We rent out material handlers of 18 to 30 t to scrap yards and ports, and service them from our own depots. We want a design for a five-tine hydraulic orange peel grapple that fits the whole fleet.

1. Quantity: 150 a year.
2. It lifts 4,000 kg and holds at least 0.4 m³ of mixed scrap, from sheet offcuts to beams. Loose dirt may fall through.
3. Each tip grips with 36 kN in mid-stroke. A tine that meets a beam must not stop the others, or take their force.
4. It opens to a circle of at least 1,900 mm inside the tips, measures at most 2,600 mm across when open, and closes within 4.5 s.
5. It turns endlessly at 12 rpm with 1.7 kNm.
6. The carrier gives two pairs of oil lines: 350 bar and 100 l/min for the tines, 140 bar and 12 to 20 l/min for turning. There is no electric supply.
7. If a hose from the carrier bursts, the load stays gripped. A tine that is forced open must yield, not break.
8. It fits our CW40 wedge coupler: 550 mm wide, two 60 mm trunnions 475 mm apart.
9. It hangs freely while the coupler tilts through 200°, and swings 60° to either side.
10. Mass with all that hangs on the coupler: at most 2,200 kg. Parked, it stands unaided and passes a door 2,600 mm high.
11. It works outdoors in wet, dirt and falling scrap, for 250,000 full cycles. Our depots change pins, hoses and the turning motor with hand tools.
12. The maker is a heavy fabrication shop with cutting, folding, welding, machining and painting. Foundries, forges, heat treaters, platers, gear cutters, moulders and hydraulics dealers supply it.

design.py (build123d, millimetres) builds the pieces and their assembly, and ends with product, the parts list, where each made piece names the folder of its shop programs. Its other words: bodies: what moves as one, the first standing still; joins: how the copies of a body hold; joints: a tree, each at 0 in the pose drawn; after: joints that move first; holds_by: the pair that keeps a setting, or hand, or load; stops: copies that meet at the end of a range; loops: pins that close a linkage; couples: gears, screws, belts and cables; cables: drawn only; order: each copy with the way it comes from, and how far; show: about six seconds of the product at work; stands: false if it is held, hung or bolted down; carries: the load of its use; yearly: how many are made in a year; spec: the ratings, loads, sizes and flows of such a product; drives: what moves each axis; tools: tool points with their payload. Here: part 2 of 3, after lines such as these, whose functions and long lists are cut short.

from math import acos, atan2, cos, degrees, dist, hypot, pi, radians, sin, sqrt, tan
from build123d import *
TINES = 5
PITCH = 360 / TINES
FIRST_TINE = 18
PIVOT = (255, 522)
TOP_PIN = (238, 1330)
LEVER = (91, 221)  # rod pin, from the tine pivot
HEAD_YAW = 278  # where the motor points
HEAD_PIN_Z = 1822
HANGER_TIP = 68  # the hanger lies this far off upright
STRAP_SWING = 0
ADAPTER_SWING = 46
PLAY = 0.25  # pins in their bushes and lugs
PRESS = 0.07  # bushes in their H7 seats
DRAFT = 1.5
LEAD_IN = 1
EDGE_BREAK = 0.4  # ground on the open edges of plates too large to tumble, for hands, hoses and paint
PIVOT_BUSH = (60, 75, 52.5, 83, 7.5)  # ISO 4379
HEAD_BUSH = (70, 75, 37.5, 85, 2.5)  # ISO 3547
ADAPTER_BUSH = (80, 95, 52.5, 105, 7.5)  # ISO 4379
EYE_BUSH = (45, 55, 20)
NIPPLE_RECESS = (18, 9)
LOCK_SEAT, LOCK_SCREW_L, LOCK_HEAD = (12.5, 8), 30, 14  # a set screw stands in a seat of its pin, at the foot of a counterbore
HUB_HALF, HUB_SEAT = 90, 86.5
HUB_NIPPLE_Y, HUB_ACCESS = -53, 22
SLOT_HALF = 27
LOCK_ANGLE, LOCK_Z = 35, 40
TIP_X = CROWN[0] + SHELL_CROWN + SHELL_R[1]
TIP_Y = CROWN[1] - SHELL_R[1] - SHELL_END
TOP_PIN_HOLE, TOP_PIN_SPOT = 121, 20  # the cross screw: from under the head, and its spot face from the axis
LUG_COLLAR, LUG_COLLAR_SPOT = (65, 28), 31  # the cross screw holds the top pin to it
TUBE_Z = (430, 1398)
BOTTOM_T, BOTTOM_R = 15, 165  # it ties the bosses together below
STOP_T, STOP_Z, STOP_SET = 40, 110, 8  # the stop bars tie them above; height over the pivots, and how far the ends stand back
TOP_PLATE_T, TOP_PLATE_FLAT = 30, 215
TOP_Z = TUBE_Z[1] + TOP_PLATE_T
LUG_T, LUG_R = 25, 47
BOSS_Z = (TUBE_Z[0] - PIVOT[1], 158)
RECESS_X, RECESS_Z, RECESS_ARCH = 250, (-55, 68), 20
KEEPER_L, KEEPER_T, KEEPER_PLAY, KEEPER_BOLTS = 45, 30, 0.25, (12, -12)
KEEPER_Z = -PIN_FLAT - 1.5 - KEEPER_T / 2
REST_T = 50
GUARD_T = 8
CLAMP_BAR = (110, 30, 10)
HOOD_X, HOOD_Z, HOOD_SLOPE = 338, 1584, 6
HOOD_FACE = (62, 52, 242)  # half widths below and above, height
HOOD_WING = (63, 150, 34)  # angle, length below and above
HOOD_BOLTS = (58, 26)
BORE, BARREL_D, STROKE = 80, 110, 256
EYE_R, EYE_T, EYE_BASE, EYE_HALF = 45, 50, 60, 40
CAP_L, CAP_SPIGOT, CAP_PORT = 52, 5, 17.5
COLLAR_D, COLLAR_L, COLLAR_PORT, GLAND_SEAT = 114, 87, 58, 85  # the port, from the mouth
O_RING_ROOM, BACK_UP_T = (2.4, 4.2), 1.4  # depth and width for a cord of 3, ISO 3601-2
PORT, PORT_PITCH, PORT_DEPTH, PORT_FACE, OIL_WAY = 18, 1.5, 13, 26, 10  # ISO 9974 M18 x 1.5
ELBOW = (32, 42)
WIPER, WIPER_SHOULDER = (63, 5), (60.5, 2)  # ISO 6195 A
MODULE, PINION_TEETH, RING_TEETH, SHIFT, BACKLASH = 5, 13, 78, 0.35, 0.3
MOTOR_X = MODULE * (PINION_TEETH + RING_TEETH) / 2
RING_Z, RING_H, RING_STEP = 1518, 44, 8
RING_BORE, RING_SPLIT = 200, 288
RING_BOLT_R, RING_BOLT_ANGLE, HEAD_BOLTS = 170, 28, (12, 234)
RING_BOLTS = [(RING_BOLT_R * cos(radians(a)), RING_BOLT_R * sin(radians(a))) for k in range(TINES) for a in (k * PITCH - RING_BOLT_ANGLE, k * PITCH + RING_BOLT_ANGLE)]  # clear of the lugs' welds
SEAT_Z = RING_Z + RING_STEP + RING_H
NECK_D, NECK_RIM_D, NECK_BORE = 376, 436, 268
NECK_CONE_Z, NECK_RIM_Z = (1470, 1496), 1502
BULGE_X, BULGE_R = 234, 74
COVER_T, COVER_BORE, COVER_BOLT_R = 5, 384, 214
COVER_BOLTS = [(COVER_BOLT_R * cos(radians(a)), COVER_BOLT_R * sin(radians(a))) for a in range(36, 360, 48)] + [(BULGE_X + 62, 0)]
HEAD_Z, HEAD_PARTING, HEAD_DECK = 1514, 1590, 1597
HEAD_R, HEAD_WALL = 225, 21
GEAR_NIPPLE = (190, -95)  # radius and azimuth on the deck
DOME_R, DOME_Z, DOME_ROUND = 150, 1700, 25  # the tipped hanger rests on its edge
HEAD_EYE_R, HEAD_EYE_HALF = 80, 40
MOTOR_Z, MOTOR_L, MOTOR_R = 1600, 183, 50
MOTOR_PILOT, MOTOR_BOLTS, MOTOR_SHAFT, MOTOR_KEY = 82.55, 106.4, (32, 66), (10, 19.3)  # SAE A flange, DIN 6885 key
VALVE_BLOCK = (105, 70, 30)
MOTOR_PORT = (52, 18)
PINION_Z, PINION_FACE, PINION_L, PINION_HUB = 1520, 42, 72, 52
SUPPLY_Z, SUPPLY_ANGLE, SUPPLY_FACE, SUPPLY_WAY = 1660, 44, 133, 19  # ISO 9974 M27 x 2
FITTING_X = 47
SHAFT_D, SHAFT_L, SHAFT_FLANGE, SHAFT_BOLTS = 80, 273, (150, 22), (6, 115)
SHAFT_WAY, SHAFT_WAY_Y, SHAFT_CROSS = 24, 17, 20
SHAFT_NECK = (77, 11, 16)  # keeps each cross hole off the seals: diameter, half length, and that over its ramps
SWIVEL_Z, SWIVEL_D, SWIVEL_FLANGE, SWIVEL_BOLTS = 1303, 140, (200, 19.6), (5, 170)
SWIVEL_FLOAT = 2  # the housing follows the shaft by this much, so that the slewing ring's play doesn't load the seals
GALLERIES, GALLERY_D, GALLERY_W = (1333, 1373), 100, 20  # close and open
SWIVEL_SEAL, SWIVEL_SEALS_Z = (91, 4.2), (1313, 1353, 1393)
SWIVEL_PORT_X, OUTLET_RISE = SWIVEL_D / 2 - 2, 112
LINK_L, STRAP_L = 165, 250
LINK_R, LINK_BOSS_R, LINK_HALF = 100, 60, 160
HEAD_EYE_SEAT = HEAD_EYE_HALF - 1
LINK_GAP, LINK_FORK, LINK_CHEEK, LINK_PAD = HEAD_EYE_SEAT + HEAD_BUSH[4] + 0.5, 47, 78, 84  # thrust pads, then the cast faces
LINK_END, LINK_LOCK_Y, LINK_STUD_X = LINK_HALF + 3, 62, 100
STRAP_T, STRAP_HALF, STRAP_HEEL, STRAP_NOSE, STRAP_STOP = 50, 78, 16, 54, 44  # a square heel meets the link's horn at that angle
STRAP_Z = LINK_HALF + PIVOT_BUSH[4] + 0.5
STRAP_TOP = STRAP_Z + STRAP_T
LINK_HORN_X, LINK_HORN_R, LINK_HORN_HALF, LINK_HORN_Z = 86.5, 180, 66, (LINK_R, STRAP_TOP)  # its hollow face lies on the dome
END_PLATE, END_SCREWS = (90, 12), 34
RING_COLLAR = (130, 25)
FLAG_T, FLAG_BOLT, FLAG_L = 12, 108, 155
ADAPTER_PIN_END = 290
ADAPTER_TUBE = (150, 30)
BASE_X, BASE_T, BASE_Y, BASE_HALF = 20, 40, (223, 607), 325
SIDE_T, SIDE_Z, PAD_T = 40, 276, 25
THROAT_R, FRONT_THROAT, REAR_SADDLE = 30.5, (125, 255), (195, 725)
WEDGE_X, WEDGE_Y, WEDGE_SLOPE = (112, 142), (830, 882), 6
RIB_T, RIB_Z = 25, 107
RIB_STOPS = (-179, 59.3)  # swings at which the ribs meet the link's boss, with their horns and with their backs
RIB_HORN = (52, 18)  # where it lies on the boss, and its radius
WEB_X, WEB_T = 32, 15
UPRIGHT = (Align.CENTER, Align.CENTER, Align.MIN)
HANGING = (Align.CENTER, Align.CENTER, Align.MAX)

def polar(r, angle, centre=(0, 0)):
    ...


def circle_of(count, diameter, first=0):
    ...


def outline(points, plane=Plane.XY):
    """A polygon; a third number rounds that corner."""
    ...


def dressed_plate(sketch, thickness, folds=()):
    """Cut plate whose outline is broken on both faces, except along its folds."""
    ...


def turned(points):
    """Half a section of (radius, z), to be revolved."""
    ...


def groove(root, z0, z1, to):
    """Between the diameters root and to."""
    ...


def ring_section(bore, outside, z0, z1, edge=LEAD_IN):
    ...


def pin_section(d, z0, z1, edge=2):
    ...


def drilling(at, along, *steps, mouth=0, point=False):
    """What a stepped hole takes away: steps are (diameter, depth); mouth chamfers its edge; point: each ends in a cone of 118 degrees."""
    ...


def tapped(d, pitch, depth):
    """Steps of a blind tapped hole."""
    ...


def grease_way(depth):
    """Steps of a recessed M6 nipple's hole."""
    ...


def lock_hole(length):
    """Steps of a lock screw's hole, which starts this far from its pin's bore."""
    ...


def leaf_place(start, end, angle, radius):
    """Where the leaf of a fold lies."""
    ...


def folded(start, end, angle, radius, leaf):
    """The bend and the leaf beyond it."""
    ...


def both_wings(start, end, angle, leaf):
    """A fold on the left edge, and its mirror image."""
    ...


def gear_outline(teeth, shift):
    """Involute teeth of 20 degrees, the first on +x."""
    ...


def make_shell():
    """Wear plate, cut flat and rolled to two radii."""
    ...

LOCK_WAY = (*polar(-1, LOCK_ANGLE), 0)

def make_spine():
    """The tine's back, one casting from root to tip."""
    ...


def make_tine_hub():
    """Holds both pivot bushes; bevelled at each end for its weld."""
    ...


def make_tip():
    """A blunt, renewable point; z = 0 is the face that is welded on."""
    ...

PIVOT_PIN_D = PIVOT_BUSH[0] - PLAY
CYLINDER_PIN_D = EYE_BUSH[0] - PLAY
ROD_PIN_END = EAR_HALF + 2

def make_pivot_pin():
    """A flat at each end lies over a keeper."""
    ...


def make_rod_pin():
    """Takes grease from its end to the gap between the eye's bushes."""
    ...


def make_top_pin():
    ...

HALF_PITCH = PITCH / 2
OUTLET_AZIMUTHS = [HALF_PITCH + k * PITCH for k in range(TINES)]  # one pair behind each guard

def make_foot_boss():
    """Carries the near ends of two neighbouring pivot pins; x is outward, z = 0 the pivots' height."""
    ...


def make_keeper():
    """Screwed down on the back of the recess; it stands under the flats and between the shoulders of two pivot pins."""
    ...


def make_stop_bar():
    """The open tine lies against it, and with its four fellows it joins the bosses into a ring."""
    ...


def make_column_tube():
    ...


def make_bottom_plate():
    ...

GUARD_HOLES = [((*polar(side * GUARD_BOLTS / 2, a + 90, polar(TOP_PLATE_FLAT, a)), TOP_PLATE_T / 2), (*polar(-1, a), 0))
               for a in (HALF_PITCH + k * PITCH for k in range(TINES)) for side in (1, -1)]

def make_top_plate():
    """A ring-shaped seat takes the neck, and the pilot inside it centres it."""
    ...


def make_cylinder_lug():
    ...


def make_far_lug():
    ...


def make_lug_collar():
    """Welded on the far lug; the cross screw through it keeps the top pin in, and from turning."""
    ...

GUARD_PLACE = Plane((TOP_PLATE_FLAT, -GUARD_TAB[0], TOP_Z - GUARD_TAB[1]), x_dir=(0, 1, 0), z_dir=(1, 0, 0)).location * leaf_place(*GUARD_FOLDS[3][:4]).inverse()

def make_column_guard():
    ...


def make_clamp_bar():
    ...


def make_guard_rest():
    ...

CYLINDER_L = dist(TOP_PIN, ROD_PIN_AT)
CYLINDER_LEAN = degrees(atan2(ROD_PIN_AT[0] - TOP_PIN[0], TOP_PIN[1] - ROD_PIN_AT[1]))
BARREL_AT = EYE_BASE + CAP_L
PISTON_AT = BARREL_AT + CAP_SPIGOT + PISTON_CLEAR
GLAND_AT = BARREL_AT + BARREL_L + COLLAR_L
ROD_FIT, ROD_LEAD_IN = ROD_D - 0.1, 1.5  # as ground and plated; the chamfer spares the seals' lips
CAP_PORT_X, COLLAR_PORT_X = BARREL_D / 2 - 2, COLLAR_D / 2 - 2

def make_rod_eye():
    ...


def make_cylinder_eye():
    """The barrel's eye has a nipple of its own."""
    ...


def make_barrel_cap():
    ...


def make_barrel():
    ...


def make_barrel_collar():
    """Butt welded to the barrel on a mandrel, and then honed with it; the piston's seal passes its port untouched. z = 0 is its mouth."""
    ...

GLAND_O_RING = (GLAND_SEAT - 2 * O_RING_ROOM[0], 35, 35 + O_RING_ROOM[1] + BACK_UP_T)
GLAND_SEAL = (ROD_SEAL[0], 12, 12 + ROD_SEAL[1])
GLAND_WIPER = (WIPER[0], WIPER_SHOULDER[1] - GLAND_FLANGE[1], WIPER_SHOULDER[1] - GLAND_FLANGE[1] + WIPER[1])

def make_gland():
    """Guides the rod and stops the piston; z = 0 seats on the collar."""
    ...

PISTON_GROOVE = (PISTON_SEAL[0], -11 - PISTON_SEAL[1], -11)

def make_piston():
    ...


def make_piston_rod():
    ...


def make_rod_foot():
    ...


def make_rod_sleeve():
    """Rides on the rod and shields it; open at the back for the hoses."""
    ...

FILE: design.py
def head_outline(inset=0):
    """The gear case with the pinion's bulge."""
    with BuildSketch(mode=Mode.PRIVATE) as case:
        Circle(HEAD_R - inset)
        with Locations((BULGE_X - 40, 0)):
            SlotCenterToCenter(80, 2 * (BULGE_R - inset))
        fillet(case.vertices().filter_by(lambda v: abs(hypot(v.X, v.Y) - HEAD_R + inset) < 0.01 and abs(v.Y) > 1), 8)
    return case.sketch


# The head's origin is its seat on the slewing ring; x points to the motor
HOOD_PLACE = Pos(HOOD_X, 0, HOOD_Z - SEAT_Z) * Rot(0, -HOOD_SLOPE, 0) * Plane.YZ.location
HOOD_HOLES = [HOOD_PLACE * Pos(side * HOOD_BOLTS[0] / 2, HOOD_BOLTS[1]) for side in (1, -1)]
SUPPLY_PORTS = [Plane((*polar(SUPPLY_FACE, side * SUPPLY_ANGLE, (0, side * SHAFT_WAY_Y)), SUPPLY_Z - SEAT_Z), x_dir=(0, 0, 1), z_dir=(*polar(1, side * SUPPLY_ANGLE), 0)) for side in (-1, 1)]
HEAD_PIN_H = HEAD_PIN_Z - SEAT_Z
HEAD_ROOF = 3  # the case's ceiling, above the seat
HEAD_SPIGOT = 4
GEAR_NIPPLE_AT = (*polar(*GEAR_NIPPLE), HEAD_DECK - SEAT_Z)


def head_eye_outline():
    """About the head pin."""
    foot = DOME_Z - HEAD_PIN_Z
    with BuildSketch(mode=Mode.PRIVATE) as eye:
        with BuildLine():
            arc = CenterArc((0, 0), HEAD_EYE_R, 12, 156)
            Polyline(arc @ 1, (-HEAD_EYE_R - 28, foot), (HEAD_EYE_R + 28, foot), arc @ 0)
        make_face()
    return eye.sketch


def make_head_eye():
    """Welded on the dome; the whole grapple hangs from it."""
    with BuildPart() as eye:
        add(Pos(0, 0, -HEAD_EYE_HALF) * dressed_plate(head_eye_outline(), 2 * HEAD_EYE_HALF))
        for side in (1, -1):
            add(drilling((0, 0, side * HEAD_EYE_SEAT), (0, 0, side), (HEAD_BUSH[3] + 5, 5)), mode=Mode.SUBTRACT)
            add(drilling((0, 0, side * HEAD_EYE_SEAT), (0, 0, -side), (HEAD_BUSH[1], HEAD_EYE_SEAT), mouth=LEAD_IN), mode=Mode.SUBTRACT)
        add(drilling((0, HEAD_EYE_R, 0), (0, -1, 0), *grease_way(45)), mode=Mode.SUBTRACT)
    return eye.part


def head_casting(stock=0):
    skirt, parting, deck, dome = (z - SEAT_Z for z in (HEAD_Z, HEAD_PARTING, HEAD_DECK, DOME_Z))
    with BuildPart(mode=Mode.PRIVATE) as casting:
        case = Pos(0, 0, parting) * head_outline()
        extrude(case, skirt - stock - parting, taper=DRAFT)
        extrude(case, deck - parting, taper=12)
        # Dome with the oil ways
        revolve(turned([(0, parting), (DOME_R + 3, parting), (DOME_R, dome, DOME_ROUND), (0, dome)]), Axis.Z)
        # Motor pad, and the wall that the hood is screwed to
        with BuildSketch(Plane.XY.offset(deck)):
            with Locations((MOTOR_X, 0)):
                Circle(MOTOR_R + 2)
                SlotCenterToCenter(MOTOR_BOLTS, 30, rotation=90)
        extrude(amount=MOTOR_Z - HEAD_DECK + stock, taper=3)
        front = HOOD_X - (HEAD_PARTING - HOOD_Z) * tan(radians(HOOD_SLOPE))
        extrude(outline([(BULGE_X + 56, -52, 6), (front, -52, 6), (front, 52, 6), (BULGE_X + 56, 52, 6)], Plane.XY.offset(parting)), 40, taper=HOOD_SLOPE)
        # Gear room, less the seat in its middle
        room = extrude(Pos(0, 0, skirt - stock) * head_outline(HEAD_WALL), HEAD_ROOF - skirt + stock, taper=DRAFT, mode=Mode.PRIVATE)
        add(room.solid().fillet(4, room.faces().sort_by(Axis.Z)[-1].edges()), mode=Mode.SUBTRACT)
        seat, low = RING_SPLIT / 2 - 4, -HEAD_SPIGOT - stock if stock else 0
        revolve(turned([(0, low), (seat + low / 8, low), (seat + 2, 16), (0, 16)]), Axis.Z)
    return casting.part


def make_head():
    with BuildPart() as head:
        add(head_casting())
        # One spigot centres the slewing ring outside and the swivel shaft inside
        revolve(turned([(SHAFT_FLANGE[0] / 2, 0), (SHAFT_FLANGE[0] / 2, 1 - HEAD_SPIGOT), (SHAFT_FLANGE[0] / 2 + 1, -HEAD_SPIGOT), (RING_BORE / 2 - 1.05, -HEAD_SPIGOT),
                        (RING_BORE / 2 - 0.05, 1 - HEAD_SPIGOT), (RING_BORE / 2 - 0.05, 0)]), Axis.Z)
        holes = [drilling((x, y, 0), (0, 0, 1), *tapped(16, 2, 31)) for x, y in circle_of(*HEAD_BOLTS)]
        holes += [drilling((x, y, 0), (0, 0, 1), *tapped(12, 1.75, 22)) for x, y in circle_of(*SHAFT_BOLTS)]
        holes += [drilling((x, y, HEAD_Z - SEAT_Z), (0, 0, 1), *tapped(6, 1, 14)) for x, y in COVER_BOLTS]
        holes += [drilling((MOTOR_X, side * MOTOR_BOLTS / 2, MOTOR_Z - SEAT_Z), (0, 0, -1), *tapped(12, 1.75, 17)) for side in (1, -1)]
        holes += [drilling(place.position, -Plane(place).z_dir, *tapped(12, 1.75, 21)) for place in HOOD_HOLES]
        holes.append(drilling((MOTOR_X, 0, MOTOR_Z - SEAT_Z), (0, 0, -1), (MOTOR_PILOT, MOTOR_Z - SEAT_Z), mouth=LEAD_IN))
        holes.append(drilling(GEAR_NIPPLE_AT, (0, 0, -1), (6, 8), (5, HEAD_DECK - SEAT_Z)))
        add(holes, mode=Mode.SUBTRACT)
        # Oil ways from both fittings down to the swivel shaft
        for side, port in zip((-1, 1), SUPPLY_PORTS):
            add(drilling(port.origin, port.z_dir, (46, 15)), mode=Mode.SUBTRACT)
            add(drilling(port.origin, -port.z_dir, *tapped(27, 2, 20), (SUPPLY_WAY, SUPPLY_FACE)), mode=Mode.SUBTRACT)
            add(drilling((0, side * SHAFT_WAY_Y, 0), (0, 0, 1), (SHAFT_WAY, SUPPLY_Z - SEAT_Z + 12), point=True), mode=Mode.SUBTRACT)
    return head.part


def cover_outline():
    with BuildSketch(mode=Mode.PRIVATE) as cover:
        add(head_outline(2))
        Circle(COVER_BORE / 2, mode=Mode.SUBTRACT)
    return cover.sketch


def make_gear_cover():
    with BuildPart() as cover:
        add(dressed_plate(cover_outline(), COVER_T))
        add([drilling((x, y, 0), (0, 0, 1), (6.6, COVER_T), mouth=3.4) for x, y in COVER_BOLTS], mode=Mode.SUBTRACT)
    return cover.part


def hood_sheet():
    """The motor guard's face and folds: x across, y up, z outward."""
    (low, high, height), (angle, long, short) = HOOD_FACE, HOOD_WING
    length = hypot(low - high, height)
    leaf = [(0, 0), (length, 0), (length - 3, short, 12), (14, long, 6), (-2, long, 6)]
    return [(low, 0), (high, height), (-high, height), (-low, 0)], both_wings((-low, 0), (-high, height), -angle, leaf)


HOOD_WING_HOLE = (22, 105)


def make_motor_guard():
    face, folds = hood_sheet()
    with BuildPart() as hood:
        add(dressed_plate(outline(face), GUARD_T, folds))
        for fold in folds:
            add(folded(*fold))
        along, out = HOOD_WING_HOLE
        wings = [leaf_place(*fold[:4]) * Pos(x, out) for fold, x in zip(folds, (along, dist(*folds[0][:2]) - along))]
        with Locations(*wings, *[(side * HOOD_BOLTS[0] / 2, HOOD_BOLTS[1]) for side in (1, -1)]):
            Cylinder(13.5 / 2, GUARD_T, align=UPRIGHT, mode=Mode.SUBTRACT)
    return hood.part


PINION_TIP = MODULE * (PINION_TEETH + 2 + 2 * SHIFT)
PINION_SEAT = MOTOR_Z - MOTOR_SHAFT[1] - PINION_Z - 0.5  # the end washer draws the hub against the shaft's shoulder
PINION_RECESS = 42


def make_pinion():
    """Smaller than the motor's pilot, so that both lift out as one."""
    with BuildPart() as pinion:
        extrude(gear_outline(PINION_TEETH, SHIFT), PINION_FACE)
        Cylinder(PINION_HUB / 2, PINION_L, align=UPRIGHT)
        add(drilling((0, 0, 0), (0, 0, 1), (PINION_RECESS, PINION_SEAT)), mode=Mode.SUBTRACT)
        add(drilling((0, 0, PINION_L), (0, 0, -1), (MOTOR_SHAFT[0], PINION_L), mouth=LEAD_IN), mode=Mode.SUBTRACT)
        Box(MOTOR_KEY[1], MOTOR_KEY[0], PINION_L, align=(Align.MIN, Align.CENTER, Align.MIN), mode=Mode.SUBTRACT)
    return pinion.part


SHAFT = [(0, 0), (SHAFT_FLANGE[0] / 2 - 1.2, 0), (SHAFT_FLANGE[0] / 2 - 0.2, -1), (SHAFT_FLANGE[0] / 2 - 0.2, 1 - SHAFT_FLANGE[1]), (SHAFT_FLANGE[0] / 2 - 1.2, -SHAFT_FLANGE[1]),
         (SHAFT_D / 2 - 0.05, -SHAFT_FLANGE[1]), (SHAFT_D / 2 - 0.05, 6 - SHAFT_L), (SHAFT_D / 2 - 2, -SHAFT_L), (0, -SHAFT_L)]
SHAFT_RELIEF = (SHAFT_D - 1, -SHAFT_FLANGE[1] - 5, -SHAFT_FLANGE[1])
SHAFT_NECKS = [[(r, z - SEAT_Z + along) for r, along in ((SHAFT[6][0], -SHAFT_NECK[2]), (SHAFT_NECK[0] / 2, -SHAFT_NECK[1]), (SHAFT_NECK[0] / 2, SHAFT_NECK[1]), (SHAFT[6][0], SHAFT_NECK[2]))] for z in GALLERIES]
FACE_SEAL = (30, 2.3)  # counterbore for an O-ring 24 x 3


def make_swivel_shaft():
    with BuildPart() as shaft:
        revolve(turned(SHAFT[:6] + SHAFT_NECKS[1][::-1] + SHAFT_NECKS[0][::-1] + SHAFT[6:]), Axis.Z)
        revolve(groove(*SHAFT_RELIEF, SHAFT_D), Axis.Z, mode=Mode.SUBTRACT)
        add([drilling((x, y, 0), (0, 0, -1), (13.5, SHAFT_FLANGE[1])) for x, y in circle_of(*SHAFT_BOLTS)], mode=Mode.SUBTRACT)
        for side, z in zip((-1, 1), GALLERIES):
            add(drilling((0, side * SHAFT_WAY_Y, 0), (0, 0, -1), FACE_SEAL), mode=Mode.SUBTRACT)
            add(drilling((0, side * SHAFT_WAY_Y, 0), (0, 0, -1), (SHAFT_WAY, SEAT_Z - z + 3), point=True), mode=Mode.SUBTRACT)
            add(drilling((0, side * SHAFT_D / 2, z - SEAT_Z), (0, -side, 0), (SHAFT_CROSS, SHAFT_D / 2 - SHAFT_WAY_Y), point=True), mode=Mode.SUBTRACT)
    return shaft.part


SWIVEL_LOW, SWIVEL_HIGH = SWIVEL_Z - TOP_Z, SWIVEL_FLANGE[1]
SWIVEL_OUTSIDE = [(SWIVEL_D / 2 - 2, SWIVEL_LOW), (SWIVEL_D / 2, SWIVEL_LOW + 2), (SWIVEL_D / 2, 0), (SWIVEL_FLANGE[0] / 2, 0), (SWIVEL_FLANGE[0] / 2, SWIVEL_HIGH - 1), (SWIVEL_FLANGE[0] / 2 - 1, SWIVEL_HIGH)]
SWIVEL_BORE = [(SHAFT_D / 2 + 2, SWIVEL_HIGH), (SHAFT_D / 2, SWIVEL_HIGH - 4), (SHAFT_D / 2, SWIVEL_LOW + 1), (SHAFT_D / 2 + 1, SWIVEL_LOW)]
SWIVEL_GROOVES = [(GALLERY_D, z - TOP_Z - GALLERY_W / 2, z - TOP_Z + GALLERY_W / 2) for z in GALLERIES]
SWIVEL_GROOVES += [(SWIVEL_SEAL[0], z - TOP_Z - SWIVEL_SEAL[1] / 2, z - TOP_Z + SWIVEL_SEAL[1] / 2) for z in SWIVEL_SEALS_Z]
SWIVEL_PORT_L = SWIVEL_PORT_X - GALLERY_D / 2 + 3


def make_swivel_housing():
    """Rides on the shaft, is turned with the column by five shoulder screws, and shares each line among the cylinders."""
    with BuildPart() as housing:
        revolve(turned(SWIVEL_OUTSIDE + SWIVEL_BORE), Axis.Z)
        for cut in SWIVEL_GROOVES:
            revolve(groove(*cut, SHAFT_D), Axis.Z, mode=Mode.SUBTRACT)
        add([drilling((x, y, 0), (0, 0, 1), (16 + 2 * SWIVEL_FLOAT, SWIVEL_HIGH)) for x, y in circle_of(*SWIVEL_BOLTS)], mode=Mode.SUBTRACT)
        for a in OUTLET_AZIMUTHS:
            for mouth in ((*polar(SWIVEL_PORT_X, a), z - TOP_Z) for z in GALLERIES):
                add(drilling(mouth, (*polar(1, a), 0), (PORT_FACE, 5)), mode=Mode.SUBTRACT)
                add(drilling(mouth, (*polar(-1, a), 0), (PORT, PORT_DEPTH), (PORT - PORT_PITCH, SWIVEL_PORT_L)), mode=Mode.SUBTRACT)
    return housing.part


# ================================================================ Hanger and adapter
LINK_CORE = 68  # cored bore between the bushes
LINK_PAD_R, LINK_THRUST_R = 50, HEAD_BUSH[3] / 2 + 2
LINK_LOCK_AT = (0, LINK_LOCK_Y, LINK_R + 2)


def link_fork(stock=0):
    """The room between the cheeks, less their thrust pads."""
    half = LINK_R + 15
    with BuildPart(mode=Mode.PRIVATE) as room:
        extrude(outline([(-LINK_R - 50, -half), (LINK_R - 6, -half), (LINK_R - 6, half), (-LINK_R - 50, half)], Plane.XZ), LINK_FORK, both=True, taper=DRAFT)
        fillet(room.edges().filter_by(Axis.Z).filter_by(lambda e: e.center().X > 0 and abs(e.center().Y) > 1), 5)
        with Locations(*[Plane((0, side * LINK_FORK, 0), z_dir=(0, -side, 0)) for side in (1, -1)]):
            Cone(LINK_THRUST_R + 2, LINK_THRUST_R - 0.4 * stock, LINK_FORK - LINK_GAP + stock, align=UPRIGHT, mode=Mode.SUBTRACT)
    return room.part


def link_horn():
    """Solid on an end of the boss: its hollow face stops the link on the dome, and its two flanks stop the strap."""
    on_heel = lambda along: polar(along, 90 + STRAP_STOP, polar(-STRAP_HEEL, STRAP_STOP, (LINK_L, 0)))
    near, far = on_heel(STRAP_NOSE / 2), on_heel(2 * STRAP_HALF)
    with BuildPart(mode=Mode.PRIVATE) as horn:
        with BuildSketch():
            add(outline([near, far, (far[0], -far[1]), (near[0], -near[1])]))
            with Locations((LINK_L, 0)):
                Circle(STRAP_NOSE + 3, mode=Mode.SUBTRACT)
            with Locations((LINK_HORN_X - LINK_HORN_R, 0)):
                Circle(LINK_HORN_R, mode=Mode.SUBTRACT)
        extrude(amount=LINK_HORN_Z[1])
        add(horn_block(), mode=Mode.INTERSECT)
    return horn.part


def horn_block(front=LINK_HORN_X - 30, back=LINK_L):
    """Gives the horn its ends and their draft."""
    with BuildPart(mode=Mode.PRIVATE) as block:
        extrude(outline([(front, LINK_HORN_Z[0]), (back, LINK_HORN_Z[0]), (back, LINK_HORN_Z[1]), (front, LINK_HORN_Z[1])], Plane.XZ), LINK_HORN_HALF, both=True, taper=DRAFT)
    return block.part


def link_casting(stock=0):
    with BuildPart(mode=Mode.PRIVATE) as casting:
        with BuildSketch(Plane.XZ):
            with BuildLine():
                arc = CenterArc((0, 0), LINK_R + 2, 85, 190)
                Polyline(arc @ 1, (LINK_L, -LINK_R - 14), (LINK_L, LINK_R + 14), arc @ 0)
            make_face()
        extrude(amount=LINK_CHEEK, both=True, taper=DRAFT)
        plan = [(-2 * LINK_R, -LINK_PAD), (LINK_L - 62, -LINK_PAD), (LINK_L, -LINK_BOSS_R + 8), (LINK_L, LINK_BOSS_R - 8), (LINK_L - 62, LINK_PAD), (-2 * LINK_R, LINK_PAD)]
        extrude(outline(plan), LINK_HALF, both=True, mode=Mode.INTERSECT)
        with Locations((LINK_L, 0, 0)):
            Cylinder(LINK_BOSS_R, 2 * LINK_END)
        add([link_horn(), mirror(link_horn(), Plane.XY, mode=Mode.PRIVATE)])
        # Pads round the head pin, a stud on each cheek, and four buffers
        for side in (1, -1):
            with Locations(Plane((0, side * (LINK_CHEEK - 2), 0), x_dir=(1, 0, 0), z_dir=(0, side, 0))):
                Cone(LINK_PAD_R + 2, LINK_PAD_R, LINK_PAD - LINK_CHEEK + 2 + stock, align=UPRIGHT)
                with Locations((LINK_STUD_X, 0, -2)):
                    Cone(12, 10, 7, align=UPRIGHT)
            with BuildSketch(Plane((0, side * (LINK_FORK + 3), 0), x_dir=(1, 0, 0), z_dir=(0, side, 0))):
                with Locations((LINK_L - 42, 80), (LINK_L - 42, -80)):
                    RectangleRounded(50, 20, 5)
            extrude(amount=LINK_PAD - LINK_FORK - 3, taper=3)
    return casting.part


def make_cross_link():
    with BuildPart() as link:
        add(link_casting())
        chamfer(link.edges().filter_by(GeomType.CIRCLE).filter_by(lambda e: abs(e.radius - LINK_PAD_R) < 0.01), EDGE_BREAK)
        add(link_fork(), mode=Mode.SUBTRACT)
        add([drilling((0, side * LINK_PAD, 0), (0, -side, 0), (HEAD_BUSH[0], LINK_PAD), mouth=LEAD_IN) for side in (1, -1)], mode=Mode.SUBTRACT)
        with Locations((LINK_L, 0, 0)):
            Cylinder(LINK_CORE / 2, 2 * LINK_END, mode=Mode.SUBTRACT)
        for side in (1, -1):
            add(drilling((LINK_L, 0, side * LINK_HALF), (0, 0, side), (PIVOT_BUSH[3] + 5, 5)), mode=Mode.SUBTRACT)
            add(drilling((LINK_L, 0, side * LINK_HALF), (0, 0, -side), (PIVOT_BUSH[1], PIVOT_BUSH[2] + 2), mouth=LEAD_IN), mode=Mode.SUBTRACT)
        add(drilling((LINK_L + LINK_BOSS_R, 0, 0), (-1, 0, 0), *grease_way(35)), mode=Mode.SUBTRACT)
        add(drilling(LINK_LOCK_AT, (0, 0, -1), *lock_hole(LINK_LOCK_AT[2] - HEAD_BUSH[0] / 2), point=True), mode=Mode.SUBTRACT)
    return link.part


def strap_outline():
    """A round nose between two square heels."""
    corner = sqrt(STRAP_NOSE**2 - STRAP_HEEL**2)
    with BuildSketch(mode=Mode.PRIVATE) as strap:
        with BuildLine():
            ThreePointArc((-STRAP_HEEL, -corner), (-STRAP_NOSE, 0), (-STRAP_HEEL, corner))
            for side in (1, -1):
                Polyline((-STRAP_HEEL, side * corner), (-STRAP_HEEL, side * STRAP_HALF), (STRAP_L, side * (STRAP_HALF + 6)))
            ThreePointArc((STRAP_L, STRAP_HALF + 6), (STRAP_L + STRAP_HALF + 6, 0), (STRAP_L, -STRAP_HALF - 6))
        make_face()
    return strap.sketch


STRAP_LOCK_AT = (0, STRAP_HALF + 1, STRAP_T / 2)


def make_strap():
    with BuildPart() as strap:
        add(dressed_plate(strap_outline(), STRAP_T))
        for x, d in ((0, PIVOT_BUSH[0]), (STRAP_L, ADAPTER_BUSH[0])):
            add(drilling((x, 0, STRAP_T), (0, 0, -1), (d, STRAP_T), mouth=LEAD_IN), mode=Mode.SUBTRACT)
        add(drilling((STRAP_L - FLAG_BOLT, 0, STRAP_T), (0, 0, -1), *tapped(12, 1.75, 28)), mode=Mode.SUBTRACT)
        add(drilling(STRAP_LOCK_AT, (0, -1, 0), *lock_hole(STRAP_LOCK_AT[1] - PIVOT_BUSH[0] / 2), point=True), mode=Mode.SUBTRACT)
    return strap.part


def end_holes(z, way):
    return [drilling((side * END_SCREWS / 2, 0, z), (0, 0, way), *tapped(10, 1.5, 22)) for side in (1, -1)]


HEAD_PIN_D = HEAD_BUSH[0] - PLAY
HEAD_PIN = pin_section(HEAD_PIN_D, -LINK_PAD, LINK_PAD)
# The seats of the lock screws that keep both pins from turning
HEAD_PIN_SEAT = (0, HEAD_PIN_D / 2, -LINK_LOCK_Y)
STRAP_PIN_SEATS = [(0, PIVOT_PIN_D / 2, side * (STRAP_Z + STRAP_T / 2)) for side in (1, -1)]
ADAPTER_PIN_TOP = STRAP_TOP + RING_COLLAR[1]
COLLAR_Z = STRAP_TOP + RING_COLLAR[1] / 2


def make_head_pin():
    with BuildPart() as pin:
        revolve(turned(HEAD_PIN), Axis.Z)
        add(end_holes(LINK_PAD, -1) + end_holes(-LINK_PAD, 1), mode=Mode.SUBTRACT)
        add(drilling(HEAD_PIN_SEAT, (0, -1, 0), LOCK_SEAT), mode=Mode.SUBTRACT)
    return pin.part


def make_strap_pin():
    with BuildPart() as pin:
        revolve(turned(pin_section(PIVOT_PIN_D, -STRAP_TOP, STRAP_TOP, 0.3)), Axis.Z)
        add(end_holes(STRAP_TOP, -1) + end_holes(-STRAP_TOP, 1), mode=Mode.SUBTRACT)
        add([drilling(at, (0, -1, 0), LOCK_SEAT) for at in STRAP_PIN_SEATS], mode=Mode.SUBTRACT)
    return pin.part


def make_adapter_pin():
    with BuildPart() as pin:
        revolve(turned(pin_section(ADAPTER_BUSH[0] - PLAY, -ADAPTER_PIN_END, ADAPTER_PIN_TOP, 0.3)), Axis.Z)
        add(end_holes(ADAPTER_PIN_TOP, -1), mode=Mode.SUBTRACT)
        add(drilling((0, 50, -COLLAR_Z), (0, -1, 0), (13, 100)), mode=Mode.SUBTRACT)
    return pin.part


def screw_seats(top):
    """Countersunk for two ISO 10642 M10."""
    return [drilling((side * END_SCREWS / 2, 0, top), (0, 0, -1), (11, top), mouth=5.7) for side in (1, -1)]


def end_outline():
    with BuildSketch(mode=Mode.PRIVATE) as plate:
        Circle(END_PLATE[0] / 2)
    return plate.sketch


def make_end_plate():
    with BuildPart() as plate:
        extrude(end_outline(), END_PLATE[1])
        add(screw_seats(END_PLATE[1]), mode=Mode.SUBTRACT)
    return plate.part


def flag_outline():
    with BuildSketch(mode=Mode.PRIVATE) as flag:
        with BuildLine():
            arc = CenterArc((0, 0), 52, -100, 200)
            Polyline(arc @ 1, (-FLAG_L, 24), (-FLAG_L, -24), arc @ 0)
        make_face()
        fillet(flag.vertices().group_by(Axis.X)[0], 15)
        with Locations((-FLAG_BOLT, 0)):
            Circle(13.5 / 2, mode=Mode.SUBTRACT)
    return flag.sketch


def make_pin_flag():
    """Keeps the adapter pin from turning."""
    with BuildPart() as flag:
        extrude(flag_outline(), FLAG_T)
        add(screw_seats(FLAG_T), mode=Mode.SUBTRACT)
    return flag.part


PIN_COLLAR = ring_section(ADAPTER_BUSH[0], RING_COLLAR[0], 0, RING_COLLAR[1])
FLAG_POST = [(13.5 / 2, 0), *pin_section(38, 0, RING_COLLAR[1], 0.5)[1:-1], (13.5 / 2, RING_COLLAR[1])]


def make_pin_collar():
    with BuildPart() as collar:
        revolve(turned(PIN_COLLAR), Axis.Z)
        add(drilling((0, RING_COLLAR[0] / 2, RING_COLLAR[1] / 2), (0, -1, 0), (13, RING_COLLAR[0])), mode=Mode.SUBTRACT)
    return collar.part


def make_flag_post():
    with BuildPart() as post:
        revolve(turned(FLAG_POST), Axis.Z)
    return post.part


ADAPTER_R = ADAPTER_TUBE[0] / 2


def make_adapter_tube():
    with BuildPart() as tube:
        with BuildSketch():
            Circle(ADAPTER_R)
            Circle(ADAPTER_R - ADAPTER_TUBE[1], mode=Mode.SUBTRACT)
        extrude(amount=LINK_HALF, both=True)
        for side in (1, -1):
            add(drilling((0, 0, side * LINK_HALF), (0, 0, -side), (ADAPTER_BUSH[1], ADAPTER_BUSH[2] + 2), mouth=LEAD_IN), mode=Mode.SUBTRACT)
        add(drilling((0, -ADAPTER_R, 0), (0, 1, 0), *grease_way(40)), mode=Mode.SUBTRACT)
    return tube.part


def rib_outline():
    """Takes half the tube, and runs out under the base plate; its horn keeps the base off the motor."""
    boss_way, (contact, r) = 180 - RIB_STOPS[0], RIB_HORN
    nose = polar(LINK_BOSS_R + r, boss_way + 180 - contact, polar(STRAP_L, boss_way))
    with BuildSketch(mode=Mode.PRIVATE) as rib:
        mouth = polar(ADAPTER_R + 20, 205), polar(ADAPTER_R + 20, 25)
        with BuildLine():
            arc = CenterArc(nose, r, -90, 155)
            Polyline(arc @ 1, (110, 125), (BASE_X + BASE_T, BASE_Y[0]), mouth[1], arc @ 0)
        make_face()
        add(outline([mouth[0], (-ADAPTER_R - 24, 40, 80), (BASE_X - 14, BASE_Y[1]), (BASE_X, BASE_Y[1]), (BASE_X, BASE_Y[0]), (BASE_X + BASE_T, BASE_Y[0]), mouth[1]]))
        Circle(ADAPTER_R, mode=Mode.SUBTRACT)
    return rib.sketch


def make_adapter_rib():
    with BuildPart() as rib:
        add(dressed_plate(rib_outline(), RIB_T))
    return rib.part


WEB_Y = (round(sqrt(ADAPTER_R**2 - WEB_X**2) + 0.05, 1), BASE_Y[0])


def web_outline():
    return outline([(WEB_Y[0], -RIB_Z), (WEB_Y[1], -RIB_Z), (WEB_Y[1], RIB_Z), (WEB_Y[0], RIB_Z)])


def make_adapter_web():
    with BuildPart() as web:
        extrude(web_outline(), WEB_T)
    return web.part


def base_outline():
    return outline([(BASE_Y[0], -BASE_HALF, 4), (BASE_Y[1], -BASE_HALF, 4), (BASE_Y[1], BASE_HALF, 4), (BASE_Y[0], BASE_HALF, 4)])


def make_adapter_base():
    with BuildPart() as base:
        add(dressed_plate(base_outline(), BASE_T))
    return base.part


def wedge_slot():
    """Open at the tail; the coupler's wedge draws up under its sloping side."""
    (low, high), (floor, tail) = WEDGE_X, WEDGE_Y
    return outline([(low, floor, 8), (high, floor, 8), (high + (tail + 5 - floor) * tan(radians(WEDGE_SLOPE)), tail + 5), (low, tail + 5)])


def side_outline():
    """The coupler's front trunnion slides under the hook, its rear one drops into the saddle, and the wedge holds it there."""
    x, tail = BASE_X + BASE_T, WEDGE_Y[1]
    (front_x, front_y), (rear_x, rear_y) = FRONT_THROAT, REAR_SADDLE
    floor, roof = front_x - THROAT_R, front_x + THROAT_R
    with BuildSketch(mode=Mode.PRIVATE) as side:
        add(outline([(x, BASE_Y[0] - 20), (x, BASE_Y[1] + 20), (72, 790, 100), (78, tail, 20), (182, tail, 20), (205, 800, 25), (205, rear_y + THROAT_R, 6), (rear_x, rear_y + THROAT_R),
                     (rear_x, rear_y - THROAT_R), (215, rear_y - THROAT_R, 15), (215, 590, 25), (150, 540, 30), (floor, 380, 60), (floor, front_y), (roof, front_y), (roof, front_y + 35, 10),
                     (208, front_y + 35, 25), (208, 160, 25), (130, 160, 40)]))
        with Locations(FRONT_THROAT, REAR_SADDLE):
            Circle(THROAT_R, mode=Mode.SUBTRACT)
        add(wedge_slot(), mode=Mode.SUBTRACT)
    return side.sketch


def make_adapter_side():
    with BuildPart() as side:
        add(dressed_plate(side_outline(), SIDE_T))
    return side.part


def pad_outline():
    with BuildSketch(mode=Mode.PRIVATE) as pad:
        add(outline([(84, 785, 10), (88, WEDGE_Y[1] - 10, 10), (174, WEDGE_Y[1] - 10, 12), (192, 805, 15), (185, 785, 10)]))
        add(wedge_slot(), mode=Mode.SUBTRACT)
    return pad.sketch


def make_hook_pad():
    with BuildPart() as pad:
        extrude(pad_outline(), PAD_T)
    return pad.part

# ================================================================ Bought parts
def bush(bore, outside, length, flange=0, thick=0):
    """z = 0 is the face of its seat."""
    a, b = bore / 2, (outside + PRESS) / 2
    lip = [(flange / 2, 0), (flange / 2, thick)] if flange else []
    with BuildPart() as part:
        revolve(turned([(a, -length), (b - LEAD_IN, -length), (b, LEAD_IN - length), (b, 0), *lip, (a + LEAD_IN, thick), (a, thick - LEAD_IN)]), Axis.Z)
    return part.part


def cap_screw(d, length):
    """ISO 4762."""
    with BuildPart() as screw:
        head = {8: 13, 10: 16}.get(d, 1.5 * d)
        revolve(turned([(0, -length), (d / 2 - 0.6, -length), (d / 2, 0.6 - length), (d / 2, 0), (head / 2, 0), (head / 2, 0.9 * d), (head / 2 - 0.1 * d, d), (0, d)]), Axis.Z)
        with BuildSketch(Plane.XY.offset(d)):
            RegularPolygon({8: 6, 10: 8, 12: 10, 16: 14, 20: 17}[d] / 2, 6, major_radius=False)
        extrude(amount=-0.55 * d, mode=Mode.SUBTRACT)
    return screw.part


HEXAGONS = {12: (18, 7.5, 10.8), 16: (24, 10, 14.8)}  # across flats, bolt head, nut


def hex_bolt(d, length):
    """ISO 4017."""
    with BuildPart() as bolt:
        with BuildSketch():
            RegularPolygon(HEXAGONS[d][0] / 2, 6, major_radius=False)
        extrude(amount=HEXAGONS[d][1])
        revolve(turned([(0, -length), (d / 2 - 0.6, -length), (d / 2, 0.6 - length), (d / 2, 0), (0, 0)]), Axis.Z)
    return bolt.part


def lock_nut(d):
    """ISO 7040."""
    flats, _, height = HEXAGONS[d]
    with BuildPart() as nut:
        with BuildSketch():
            RegularPolygon(flats / 2, 6, major_radius=False)
        extrude(amount=height)
        Cylinder(0.45 * flats, height + 0.3 * d, align=UPRIGHT)
        Hole(d / 2)
    return nut.part


def countersunk_screw(d, length):
    """ISO 10642."""
    with BuildPart() as screw:
        revolve(turned([(0, -length), (d / 2 - 0.6, -length), (d / 2, 0.6 - length), (d / 2, -0.62 * d), (1.12 * d, 0), (0, 0)]), Axis.Z)
        with BuildSketch():
            RegularPolygon({6: 4, 10: 6}[d] / 2, 6, major_radius=False)
        extrude(amount=-0.44 * d, mode=Mode.SUBTRACT)
    return screw.part


def button_screw():
    """ISO 7380 M8 x 16."""
    with BuildPart() as screw:
        revolve(turned([(0, -16), (3.4, -16), (4, -15.4), (4, 0), (7, 0), (7, 0.7), (5.8, 2.6), (3, 4.4), (0, 4.4)]), Axis.Z)
        with BuildSketch(Plane.XY.offset(4.4)):
            RegularPolygon(2.5, 6, major_radius=False)
        extrude(amount=-2.6, mode=Mode.SUBTRACT)
    return screw.part


def shoulder_screw():
    """ISO 7379 16 x 20; z = 0 is its shoulder."""
    with BuildPart() as screw:
        revolve(turned([(0, -18), (5.4, -18), (6, -17.4), (6, 0), (8, 0), (8, 20), (12, 20), (12, 30), (11, 31), (0, 31)]), Axis.Z)
        with BuildSketch(Plane.XY.offset(31)):
            RegularPolygon(4, 6, major_radius=False)
        extrude(amount=-6.6, mode=Mode.SUBTRACT)
    return screw.part


def set_screw():
    """ISO 4026 M12 x 30."""
    with BuildPart() as screw:
        revolve(turned(pin_section(12, -LOCK_SCREW_L, 0, 1)), Axis.Z)
        with BuildSketch():
            RegularPolygon(3, 6, major_radius=False)
        extrude(amount=-8, mode=Mode.SUBTRACT)
    return screw.part


def washer(bore, outside, thick):
    with BuildPart() as part:
        Cylinder(outside / 2, thick, align=UPRIGHT)
        Hole(bore / 2)
    return part.part


def o_ring(bore, cord):
    with BuildPart() as ring:
        Torus((bore + cord) / 2, cord / 2)
    return ring.part


def lip_seal(root, z0, z1, runs_on):
    """Fills its groove but for a little end play; its lips press on the running face."""
    way = 1 if runs_on > root else -1
    heel_r, lip_r, slope = root / 2, runs_on / 2 + 0.1 * (runs_on - root), 0.15 * (z1 - z0)
    with BuildPart() as seal:
        revolve(turned([(heel_r, z0 + 0.3), (runs_on / 2 - way, z0 + 0.3), (lip_r, z0 + slope), (lip_r, z1 - slope), (runs_on / 2 - way, z1 - 0.3), (heel_r, z1 - 0.3)]), Axis.Z)
    return seal.part


def wiper():
    """Its heel sits in the groove, and its lip stands out through the gland's shoulder."""
    (root, low, high), rod = GLAND_WIPER, ROD_FIT / 2
    lip = low - WIPER_SHOULDER[1] - 1
    with BuildPart() as ring:
        revolve(turned([(root / 2, low), (root / 2, high - 0.3), (rod + 0.8, high - 0.3), (rod + 0.8, low + 1), (rod - 0.4, lip + 0.5), (rod - 0.4, lip), (rod + 0.8, lip), (rod + 2.5, low)]), Axis.Z)
    return ring.part


def v_ring():
    gap = HEAD_Z - COVER_T - NECK_RIM_Z
    with BuildPart() as seal:
        r = NECK_D / 2
        revolve(turned([(r, 0, 2.5), (r + 6.5, 0), (r + 6.5, 3), (r + 3.5, 3.5), (r + 9, gap - 0.3), (r + 9, gap + 1), (r + 7, gap + 1), (r + 1.5, 4.5), (r, 4.5)]), Axis.Z)
    return seal.part


def grease_nipple():
    """DIN 71412 A M6."""
    with BuildPart() as nipple:
        revolve(turned([(0, -5), (3, -5), (3, 0), (2.4, 0), (2.4, 6), (3.2, 7.5), (2, 10.5), (0, 10.5)]), Axis.Z)
        with BuildSketch():
            RegularPolygon(3.5, 6, major_radius=False)
        extrude(amount=3)
    return nipple.part


def stud_end(d, length, flats, bore, height, shank=2):
    """The threaded stud, shank and hexagon of an oil fitting."""
    with BuildPart(mode=Mode.PRIVATE) as stud:
        Cylinder(d / 2, length, align=HANGING)
        Cylinder(flats / 2, shank, align=UPRIGHT)
        with BuildSketch(Plane.XY.offset(shank)):
            RegularPolygon(flats / 2, 6, major_radius=False)
        extrude(amount=height)
        Hole(bore / 2)
    return stud.part


def elbow_fitting(rise=ELBOW[0], hexagon=(6, 2)):
    """Its hose leaves along +x. hexagon: its height, and its distance from the port."""
    with BuildPart() as elbow:
        add(stud_end(PORT, PORT_DEPTH - 2, 22, OIL_WAY, *hexagon))
        with BuildLine() as course:
            FilletPolyline((0, 0, 4), (0, 0, rise), (ELBOW[1], 0, rise), radius=12)
        with BuildSketch(Plane.XY.offset(4)):
            Circle(21 / 2)
            Circle(OIL_WAY / 2, mode=Mode.SUBTRACT)
        sweep(path=course.line)
    return elbow.part


PILOT_ENDS = (40, 21, 20), (-20, 0, 14)  # of the pilot tube: on the holding valve, and on the tee's branch


def holding_valve():
    """Sits on the barrel's cap, and its hose leaves along +x; the check valve's cartridge points aside, and the relief's down."""
    end, y, z = PILOT_ENDS[0]
    with BuildPart() as valve:
        add(stud_end(PORT, PORT_DEPTH - 2, 22, OIL_WAY, 6))
        with Locations((10, -11, 26)):
            Box(44, 82, 36)
        fillet(valve.edges().filter_by(Axis.Z).filter_by(lambda e: e.length > 30), 4)
        # Head of the banjo bolt
        with Locations((0, 0, 44)):
            Cylinder(11, 6, align=UPRIGHT)
        with BuildSketch(Plane.XY.offset(50)):
            RegularPolygon(5, 6, major_radius=False)
        extrude(amount=-5, mode=Mode.SUBTRACT)
        # Ends for the hose and for the pilot tube
        for at, r, length in (((32, 0, ELBOW[0]), 21 / 2, ELBOW[1] - 32), ((28, y, z), 7, end - 28)):
            with Locations(Plane(at, z_dir=(1, 0, 0))):
                Cylinder(r, length, align=UPRIGHT)
        for at, along, r, length in (((10, -52, 26), (0, -1, 0), 12, 22), ((32, -36, 26), (1, 0, 0), 9.5, 20)):
            with BuildSketch(Plane(at, z_dir=along)):
                RegularPolygon(r, 6, major_radius=False)
            extrude(amount=length)
        add(drilling((0, 0, 2 - PORT_DEPTH), (0, 0, 1), (OIL_WAY, PORT_DEPTH - 2 + ELBOW[0] + 6)), mode=Mode.SUBTRACT)
        add(drilling((ELBOW[1], 0, ELBOW[0]), (-1, 0, 0), (OIL_WAY + 1, ELBOW[1])), mode=Mode.SUBTRACT)
    return valve.part


def tee_elbow():
    """An elbow with a branch on its back for the pilot tube."""
    end, y, z = PILOT_ENDS[1]
    with BuildPart() as tee:
        add(elbow_fitting())
        with Locations(Plane((-8, y, z), z_dir=(-1, 0, 0))):
            Cylinder(5, -8 - end, align=UPRIGHT)
    return tee.part


SUPPLY_NIPPLE = 76


def supply_fitting():
    """A banjo block whose hose leaves along +x."""
    with BuildPart() as fitting:
        add(stud_end(27, 16, 38, SUPPLY_WAY, 20))
        with Locations((4, 0, FITTING_X)):
            Box(56, 44, 50)
        fillet(fitting.edges().filter_by(Axis.Z).filter_by(lambda e: e.length > 45), 10)
        with Locations((0, 0, FITTING_X + 25)):
            Cylinder(18, 8, align=UPRIGHT)
            with BuildSketch(Plane.XY.offset(FITTING_X + 33)):
                RegularPolygon(6, 6, major_radius=False)
            extrude(amount=-7, mode=Mode.SUBTRACT)
        with Locations(Plane((30, 0, FITTING_X), z_dir=(1, 0, 0))):
            Cylinder(17, SUPPLY_NIPPLE - 30, align=UPRIGHT)
        with BuildSketch(Plane((42, 0, FITTING_X), z_dir=(1, 0, 0))):
            RegularPolygon(20.5, 6, major_radius=False)
        extrude(amount=24)
        add(drilling((0, 0, -16), (0, 0, 1), (SUPPLY_WAY, FITTING_X + 26)), mode=Mode.SUBTRACT)
        add(drilling((SUPPLY_NIPPLE, 0, FITTING_X), (-1, 0, 0), (SUPPLY_WAY - 1, SUPPLY_NIPPLE)), mode=Mode.SUBTRACT)
    return fitting.part


RACE_Z, BALL_D = (RING_STEP + RING_H) / 2, 20


def toothed_ring():
    with BuildPart() as ring:
        extrude(gear_outline(RING_TEETH, -SHIFT), RING_H)
        Hole(RING_SPLIT / 2 + 1)
        with Locations((0, 0, RACE_Z)):
            Torus(RING_SPLIT / 2, BALL_D / 2 + 0.05, mode=Mode.SUBTRACT)
        with Locations(*RING_BOLTS):
            Hole(16 / 2)
    return ring.part


def inner_ring():
    with BuildPart() as ring:
        revolve(turned(ring_section(RING_BORE, RING_SPLIT - 2, RING_STEP, RING_STEP + RING_H)), Axis.Z)
        with Locations((0, 0, RACE_Z)):
            Torus(RING_SPLIT / 2, BALL_D / 2)
        with Locations(*circle_of(*HEAD_BOLTS)):
            Hole(17.5 / 2)
    return ring.part


MOTOR_EAR = 16
MOTOR_SHOULDER = MOTOR_Z - PINION_Z - PINION_L
VALVE_SCREWS = [(0, 24), (0, -24)]


def motor_case():
    with BuildPart() as case:
        with BuildSketch():
            Circle(MOTOR_R)
            SlotCenterToCenter(MOTOR_BOLTS, 26, rotation=90)
        extrude(amount=MOTOR_EAR)
        revolve(turned([(0, -6), (MOTOR_PILOT / 2 - 1, -6), (MOTOR_PILOT / 2 - 0.03, -5), (MOTOR_PILOT / 2 - 0.03, 0), (MOTOR_R - 4, 0), (MOTOR_R - 4, 40),
                        (MOTOR_R, 48), (MOTOR_R, 108), (MOTOR_R - 2, 110), (MOTOR_R - 2, 138), (MOTOR_R, 140), (MOTOR_R, MOTOR_L), (0, MOTOR_L)]), Axis.Z)
        add([drilling((0, side * MOTOR_BOLTS / 2, MOTOR_EAR), (0, 0, 1), (21, MOTOR_L)) for side in (1, -1)], mode=Mode.SUBTRACT)
        add(drilling((0, 0, -6), (0, 0, 1), (40.1, 66)), mode=Mode.SUBTRACT)
        add([drilling((0, side * MOTOR_BOLTS / 2, 0), (0, 0, 1), (13.5, MOTOR_EAR)) for side in (1, -1)], mode=Mode.SUBTRACT)
        add([drilling((x, y, MOTOR_L), (0, 0, -1), (8, 18)) for x, y in VALVE_SCREWS], mode=Mode.SUBTRACT)
    return case.part


def motor_shaft():
    with BuildPart() as shaft:
        r, end = MOTOR_SHAFT[0] / 2 - 0.01, -MOTOR_SHAFT[1]
        revolve(turned([(4, end), (r - 1, end), (r, end + 1), (r, -MOTOR_SHOULDER), (20, -MOTOR_SHOULDER), (20, 59.9), (0, 59.9), (0, end + 20), (4, end + 20)]), Axis.Z)
        with Locations((10, 0, end + 3)):
            Box(MOTOR_KEY[1] - 10.3, MOTOR_KEY[0] - 0.03, 45, align=(Align.MIN, Align.CENTER, Align.MIN))
    return shaft.part


def relief_valve():
    with BuildPart() as block:
        with Locations((VALVE_BLOCK[0] / 2 - 36, 0, 0)):
            Box(*VALVE_BLOCK, align=UPRIGHT)
        with BuildSketch(Plane((-36, 0, VALVE_BLOCK[2] / 2), x_dir=(0, 1, 0), z_dir=(-1, 0, 0))):
            with GridLocations(36, 0, 2, 1):
                RegularPolygon(11, 6, major_radius=False)
        extrude(amount=16)
        add([drilling((x, y, 0), (0, 0, 1), (9, VALVE_BLOCK[2])) for x, y in VALVE_SCREWS], mode=Mode.SUBTRACT)
        add([drilling((MOTOR_PORT[0], side * MOTOR_PORT[1], VALVE_BLOCK[2]), (0, 0, -1), (PORT, PORT_DEPTH + 2)) for side in (1, -1)], mode=Mode.SUBTRACT)
    return block.part


# ================================================================ Where things stand
def tine_azimuth(k):
    return FIRST_TINE + k * PITCH


def facing(at, way):
    """A screw's place: its head looks along way."""
    return Plane(at, z_dir=way).location


FLIP = Rot(180, 0, 0)
SIDES = (Location(), FLIP)
COLUMN = Rot(0, 0, FIRST_TINE)
RADIAL = [Rot(0, 0, tine_azimuth(k)) for k in range(TINES)]
BETWEEN = [Rot(0, 0, tine_azimuth(k) + HALF_PITCH) for k in range(TINES)]
TINE = [place * Pos(PIVOT[0], 0, PIVOT[1]) * Rot(90, 0, 0) for place in RADIAL]
UPPER_PIN = [place * Pos(TOP_PIN[0], 0, TOP_PIN[1]) * Rot(90, 0, 0) for place in RADIAL]
CYLINDER = [place * Pos(TOP_PIN[0], 0, TOP_PIN[1]) * Rot(0, -CYLINDER_LEAN, 0) for place in RADIAL]
EYES = [place * Rot(90, 0, 0) for place in CYLINDER] + [place * Pos(0, 0, -CYLINDER_L) * Rot(-90, 0, 0) for place in CYLINDER]
HEAD = Rot(0, 0, HEAD_YAW) * Pos(0, 0, SEAT_Z)
MOTOR = HEAD * Pos(MOTOR_X, 0, MOTOR_Z - SEAT_Z)
# The pinion turned so that its teeth meet the gaps of the ring
PINION_TURN = 180 + 180 / PINION_TEETH + (HEAD_YAW - FIRST_TINE) % (360 / RING_TEETH) * RING_TEETH / PINION_TEETH
LINK = Rot(0, 0, HEAD_YAW + 90) * Pos(0, 0, HEAD_PIN_Z) * Rot(0, HANGER_TIP - 90, 0)
STRAPS = LINK * Pos(LINK_L, 0, 0) * Rot(0, 0, STRAP_SWING)
ADAPTER = STRAPS * Pos(STRAP_L, 0, 0) * Rot(0, 0, ADAPTER_SWING)
END_PLATES = [LINK * Rot(90, 0, 0) * side * Pos(0, 0, LINK_PAD) for side in SIDES] + [STRAPS * side * Pos(0, 0, STRAP_TOP) for side in SIDES]
FLAG = STRAPS * Pos(STRAP_L, 0, ADAPTER_PIN_TOP)
ELBOWS = [place * Plane((-x, 0, -s), x_dir=(0, 0, -1), z_dir=(-1, 0, 0)).location for x, s in ((CAP_PORT_X, EYE_BASE + CAP_PORT), (COLLAR_PORT_X, GLAND_AT - COLLAR_PORT)) for place in CYLINDER]
OUTLETS = [BETWEEN[k - line] * Plane((SWIVEL_PORT_X, 0, z), x_dir=(0, line, -1), z_dir=(1, 0, 0)).location for line, z in enumerate(GALLERIES) for k in range(TINES)]
MOTOR_ELBOWS = [MOTOR * Pos(MOTOR_PORT[0], side * MOTOR_PORT[1], MOTOR_L + VALVE_BLOCK[2]) * Rot(0, 0, side * 100) for side in (-1, 1)]
NIPPLES = [place * facing((EYE_R - NIPPLE_RECESS[1], 0, 0), (1, 0, 0)) for place in EYES[:TINES]]
NIPPLES += [place * Pos(*LEVER, ROD_PIN_END - NIPPLE_RECESS[1]) for place in TINE] + [place * facing((0, HUB_NIPPLE_Y, 0), (0, -1, 0)) for place in TINE]
NIPPLES += [HEAD * Pos(0, 0, HEAD_PIN_H + HEAD_EYE_R - NIPPLE_RECESS[1]), LINK * facing((LINK_L + LINK_BOSS_R - NIPPLE_RECESS[1], 0, 0), (1, 0, 0)),
            ADAPTER * facing((0, NIPPLE_RECESS[1] - ADAPTER_R, 0), (0, -1, 0)), HEAD * Pos(GEAR_NIPPLE_AT)]
LOCK_RISE = LOCK_SCREW_L - LOCK_SEAT[1]
LOCKS = [place * facing((*polar(CYLINDER_PIN_D / 2 + LOCK_RISE, LOCK_ANGLE, LEVER), LOCK_Z), -Vector(LOCK_WAY)) for place in TINE]
LOCKS += [place * facing(Vector(seat) + (0, LOCK_RISE, 0), (0, 1, 0)) for place, seat in [(LINK * Rot(90, 0, 0), HEAD_PIN_SEAT), *[(STRAPS, seat) for seat in STRAP_PIN_SEATS]]]

if __name__ == "__main__":
    hub, spine, shell, tip, boss, lug, guard = make_tine_hub(), make_spine(), make_shell(), make_tip(), make_foot_boss(), make_cylinder_lug(), make_column_guard()
    keeper, rest, clamp_bar, pivot_pin, rod_pin, top_pin = make_keeper(), make_guard_rest(), make_clamp_bar(), make_pivot_pin(), make_rod_pin(), make_top_pin()
    far_lug, lug_collar, stop_bar = make_far_lug(), make_lug_collar(), make_stop_bar()
    eye, rod_eye, cap, barrel, collar, gland, piston = make_cylinder_eye(), make_rod_eye(), make_barrel_cap(), make_barrel(), make_barrel_collar(), make_gland(), make_piston()
    rod, foot, sleeve, strap, end_plate = make_piston_rod(), make_rod_foot(), make_rod_sleeve(), make_strap(), make_end_plate()
    pin_collar, rib, side_plate, pad = make_pin_collar(), make_adapter_rib(), make_adapter_side(), make_hook_pad()
    pivot_bush, eye_bush, nipple, elbow = bush(*PIVOT_BUSH), bush(*EYE_BUSH), grease_nipple(), elbow_fitting()
    holding, tee = holding_valve(), tee_elbow()
    assembly = Compound(children=[
        COLUMN * Pos(0, 0, TUBE_Z[0]) * make_column_tube(),  # Column tube-1
        Pos(0, 0, TUBE_Z[0] - BOTTOM_T) * make_bottom_plate(),  # Bottom plate-1
        COLUMN * Pos(0, 0, TUBE_Z[1]) * make_top_plate(),  # Top plate-1
        *[at * Pos(0, 0, PIVOT[1]) * boss for at in BETWEEN],  # Foot boss
        *[at * Pos(0, REST_T / 2, PIVOT[1] + BOSS_Z[1]) * Rot(90, 0, 0) * rest for at in BETWEEN],  # Guard rest
        *[at * Pos(0, 0, PIVOT[1] + STOP_Z) * stop_bar for at in RADIAL],  # Stop bar
        *[at * Pos(0, 0, SLOT_HALF) * lug for at in UPPER_PIN],  # Cylinder lug
        *[at * Pos(0, 0, -SLOT_HALF) * far_lug for at in UPPER_PIN],  # Far lug
        *[at * FLIP * Pos(0, 0, SLOT_HALF + LUG_T) * lug_collar for at in UPPER_PIN],  # Lug collar
        *[at * GUARD_PLACE * guard for at in BETWEEN],  # Column guard
        *[at * Pos(TOP_PLATE_FLAT + GUARD_T, 0, TOP_Z - TOP_PLATE_T / 2) * Plane.YZ.location * clamp_bar for at in BETWEEN],  # Clamp bar
        *[COLUMN * Pos(0, 0, TUBE_Z[1]) * facing(at, -Vector(way)) * Pos(0, 0, GUARD_T + CLAMP_BAR[2]) * hex_bolt(12, 35) for at, way in GUARD_HOLES],  # Guard bolt
        *[at * pivot_pin for at in TINE],  # Pivot pin
        *[at * Pos(RECESS_X, 0, PIVOT[1] + KEEPER_Z - KEEPER_T / 2) * keeper for at in BETWEEN],  # Keeper
        *[at * facing((RECESS_X + KEEPER_L, y, PIVOT[1] + KEEPER_Z), (1, 0, 0)) * cap_screw(12, 70) for at in BETWEEN for y in KEEPER_BOLTS],  # Keeper bolt
        *[at * Pos(0, 0, SLOT_HALF + LUG_T) * top_pin for at in UPPER_PIN],  # Top pin
        *[at * facing((LUG_COLLAR_SPOT, 0, SLOT_HALF + LUG_T - TOP_PIN_HOLE), (1, 0, 0)) * cap_screw(10, 30) for at in UPPER_PIN],  # Cross screw
        *[at * hub for at in TINE],  # Tine hub
        *[at * spine for at in TINE],  # Spine
        *[at * shell for at in TINE],  # Shell
        *[at * Pos(TIP_X, TIP_Y) * Rot(-90, 0, 0) * tip for at in TINE],  # Tip
        *[at * side * Pos(0, 0, HUB_SEAT) * pivot_bush for at in TINE for side in SIDES],  # Pivot bush
        *[at * Pos(*LEVER) * Rot(0, 0, LOCK_ANGLE) * rod_pin for at in TINE],  # Rod pin
        *[at * set_screw() for at in LOCKS],  # Lock screw
        *[at * eye for at in EYES[:TINES]],  # Cylinder eye
        *[at * rod_eye for at in EYES[TINES:]],  # Rod eye
        *[at * side * Pos(0, 0, EYE_T / 2) * eye_bush for at in EYES for side in SIDES],  # Eye bush
        *[at * Pos(0, 0, -EYE_BASE) * cap for at in CYLINDER],  # Barrel cap
        *[at * Pos(0, 0, -BARREL_AT) * barrel for at in CYLINDER],  # Barrel
        *[at * Pos(0, 0, -GLAND_AT) * collar for at in CYLINDER],  # Barrel collar
        *[at * Pos(0, 0, -GLAND_AT) * gland for at in CYLINDER],  # Gland
        *[at * Pos(0, 0, GLAND_O_RING[2] - O_RING_ROOM[1] / 2 - GLAND_AT) * o_ring(80, 3) for at in CYLINDER],  # Gland O-ring
        *[at * Pos(0, 0, GLAND_O_RING[1] - GLAND_AT) * washer(GLAND_O_RING[0], GLAND_SEAT, BACK_UP_T) for at in CYLINDER],  # Gland back-up ring
        *[at * Pos(0, 0, -GLAND_AT) * lip_seal(*GLAND_SEAL, ROD_FIT) for at in CYLINDER],  # Rod seal
        *[at * Pos(0, 0, -GLAND_AT) * wiper() for at in CYLINDER],  # Wiper
        *[at * Pos(0, 0, -PISTON_AT) * piston for at in CYLINDER],  # Piston
        *[at * Pos(0, 0, -PISTON_AT) * lip_seal(*PISTON_GROOVE, BORE) for at in CYLINDER],  # Piston seal
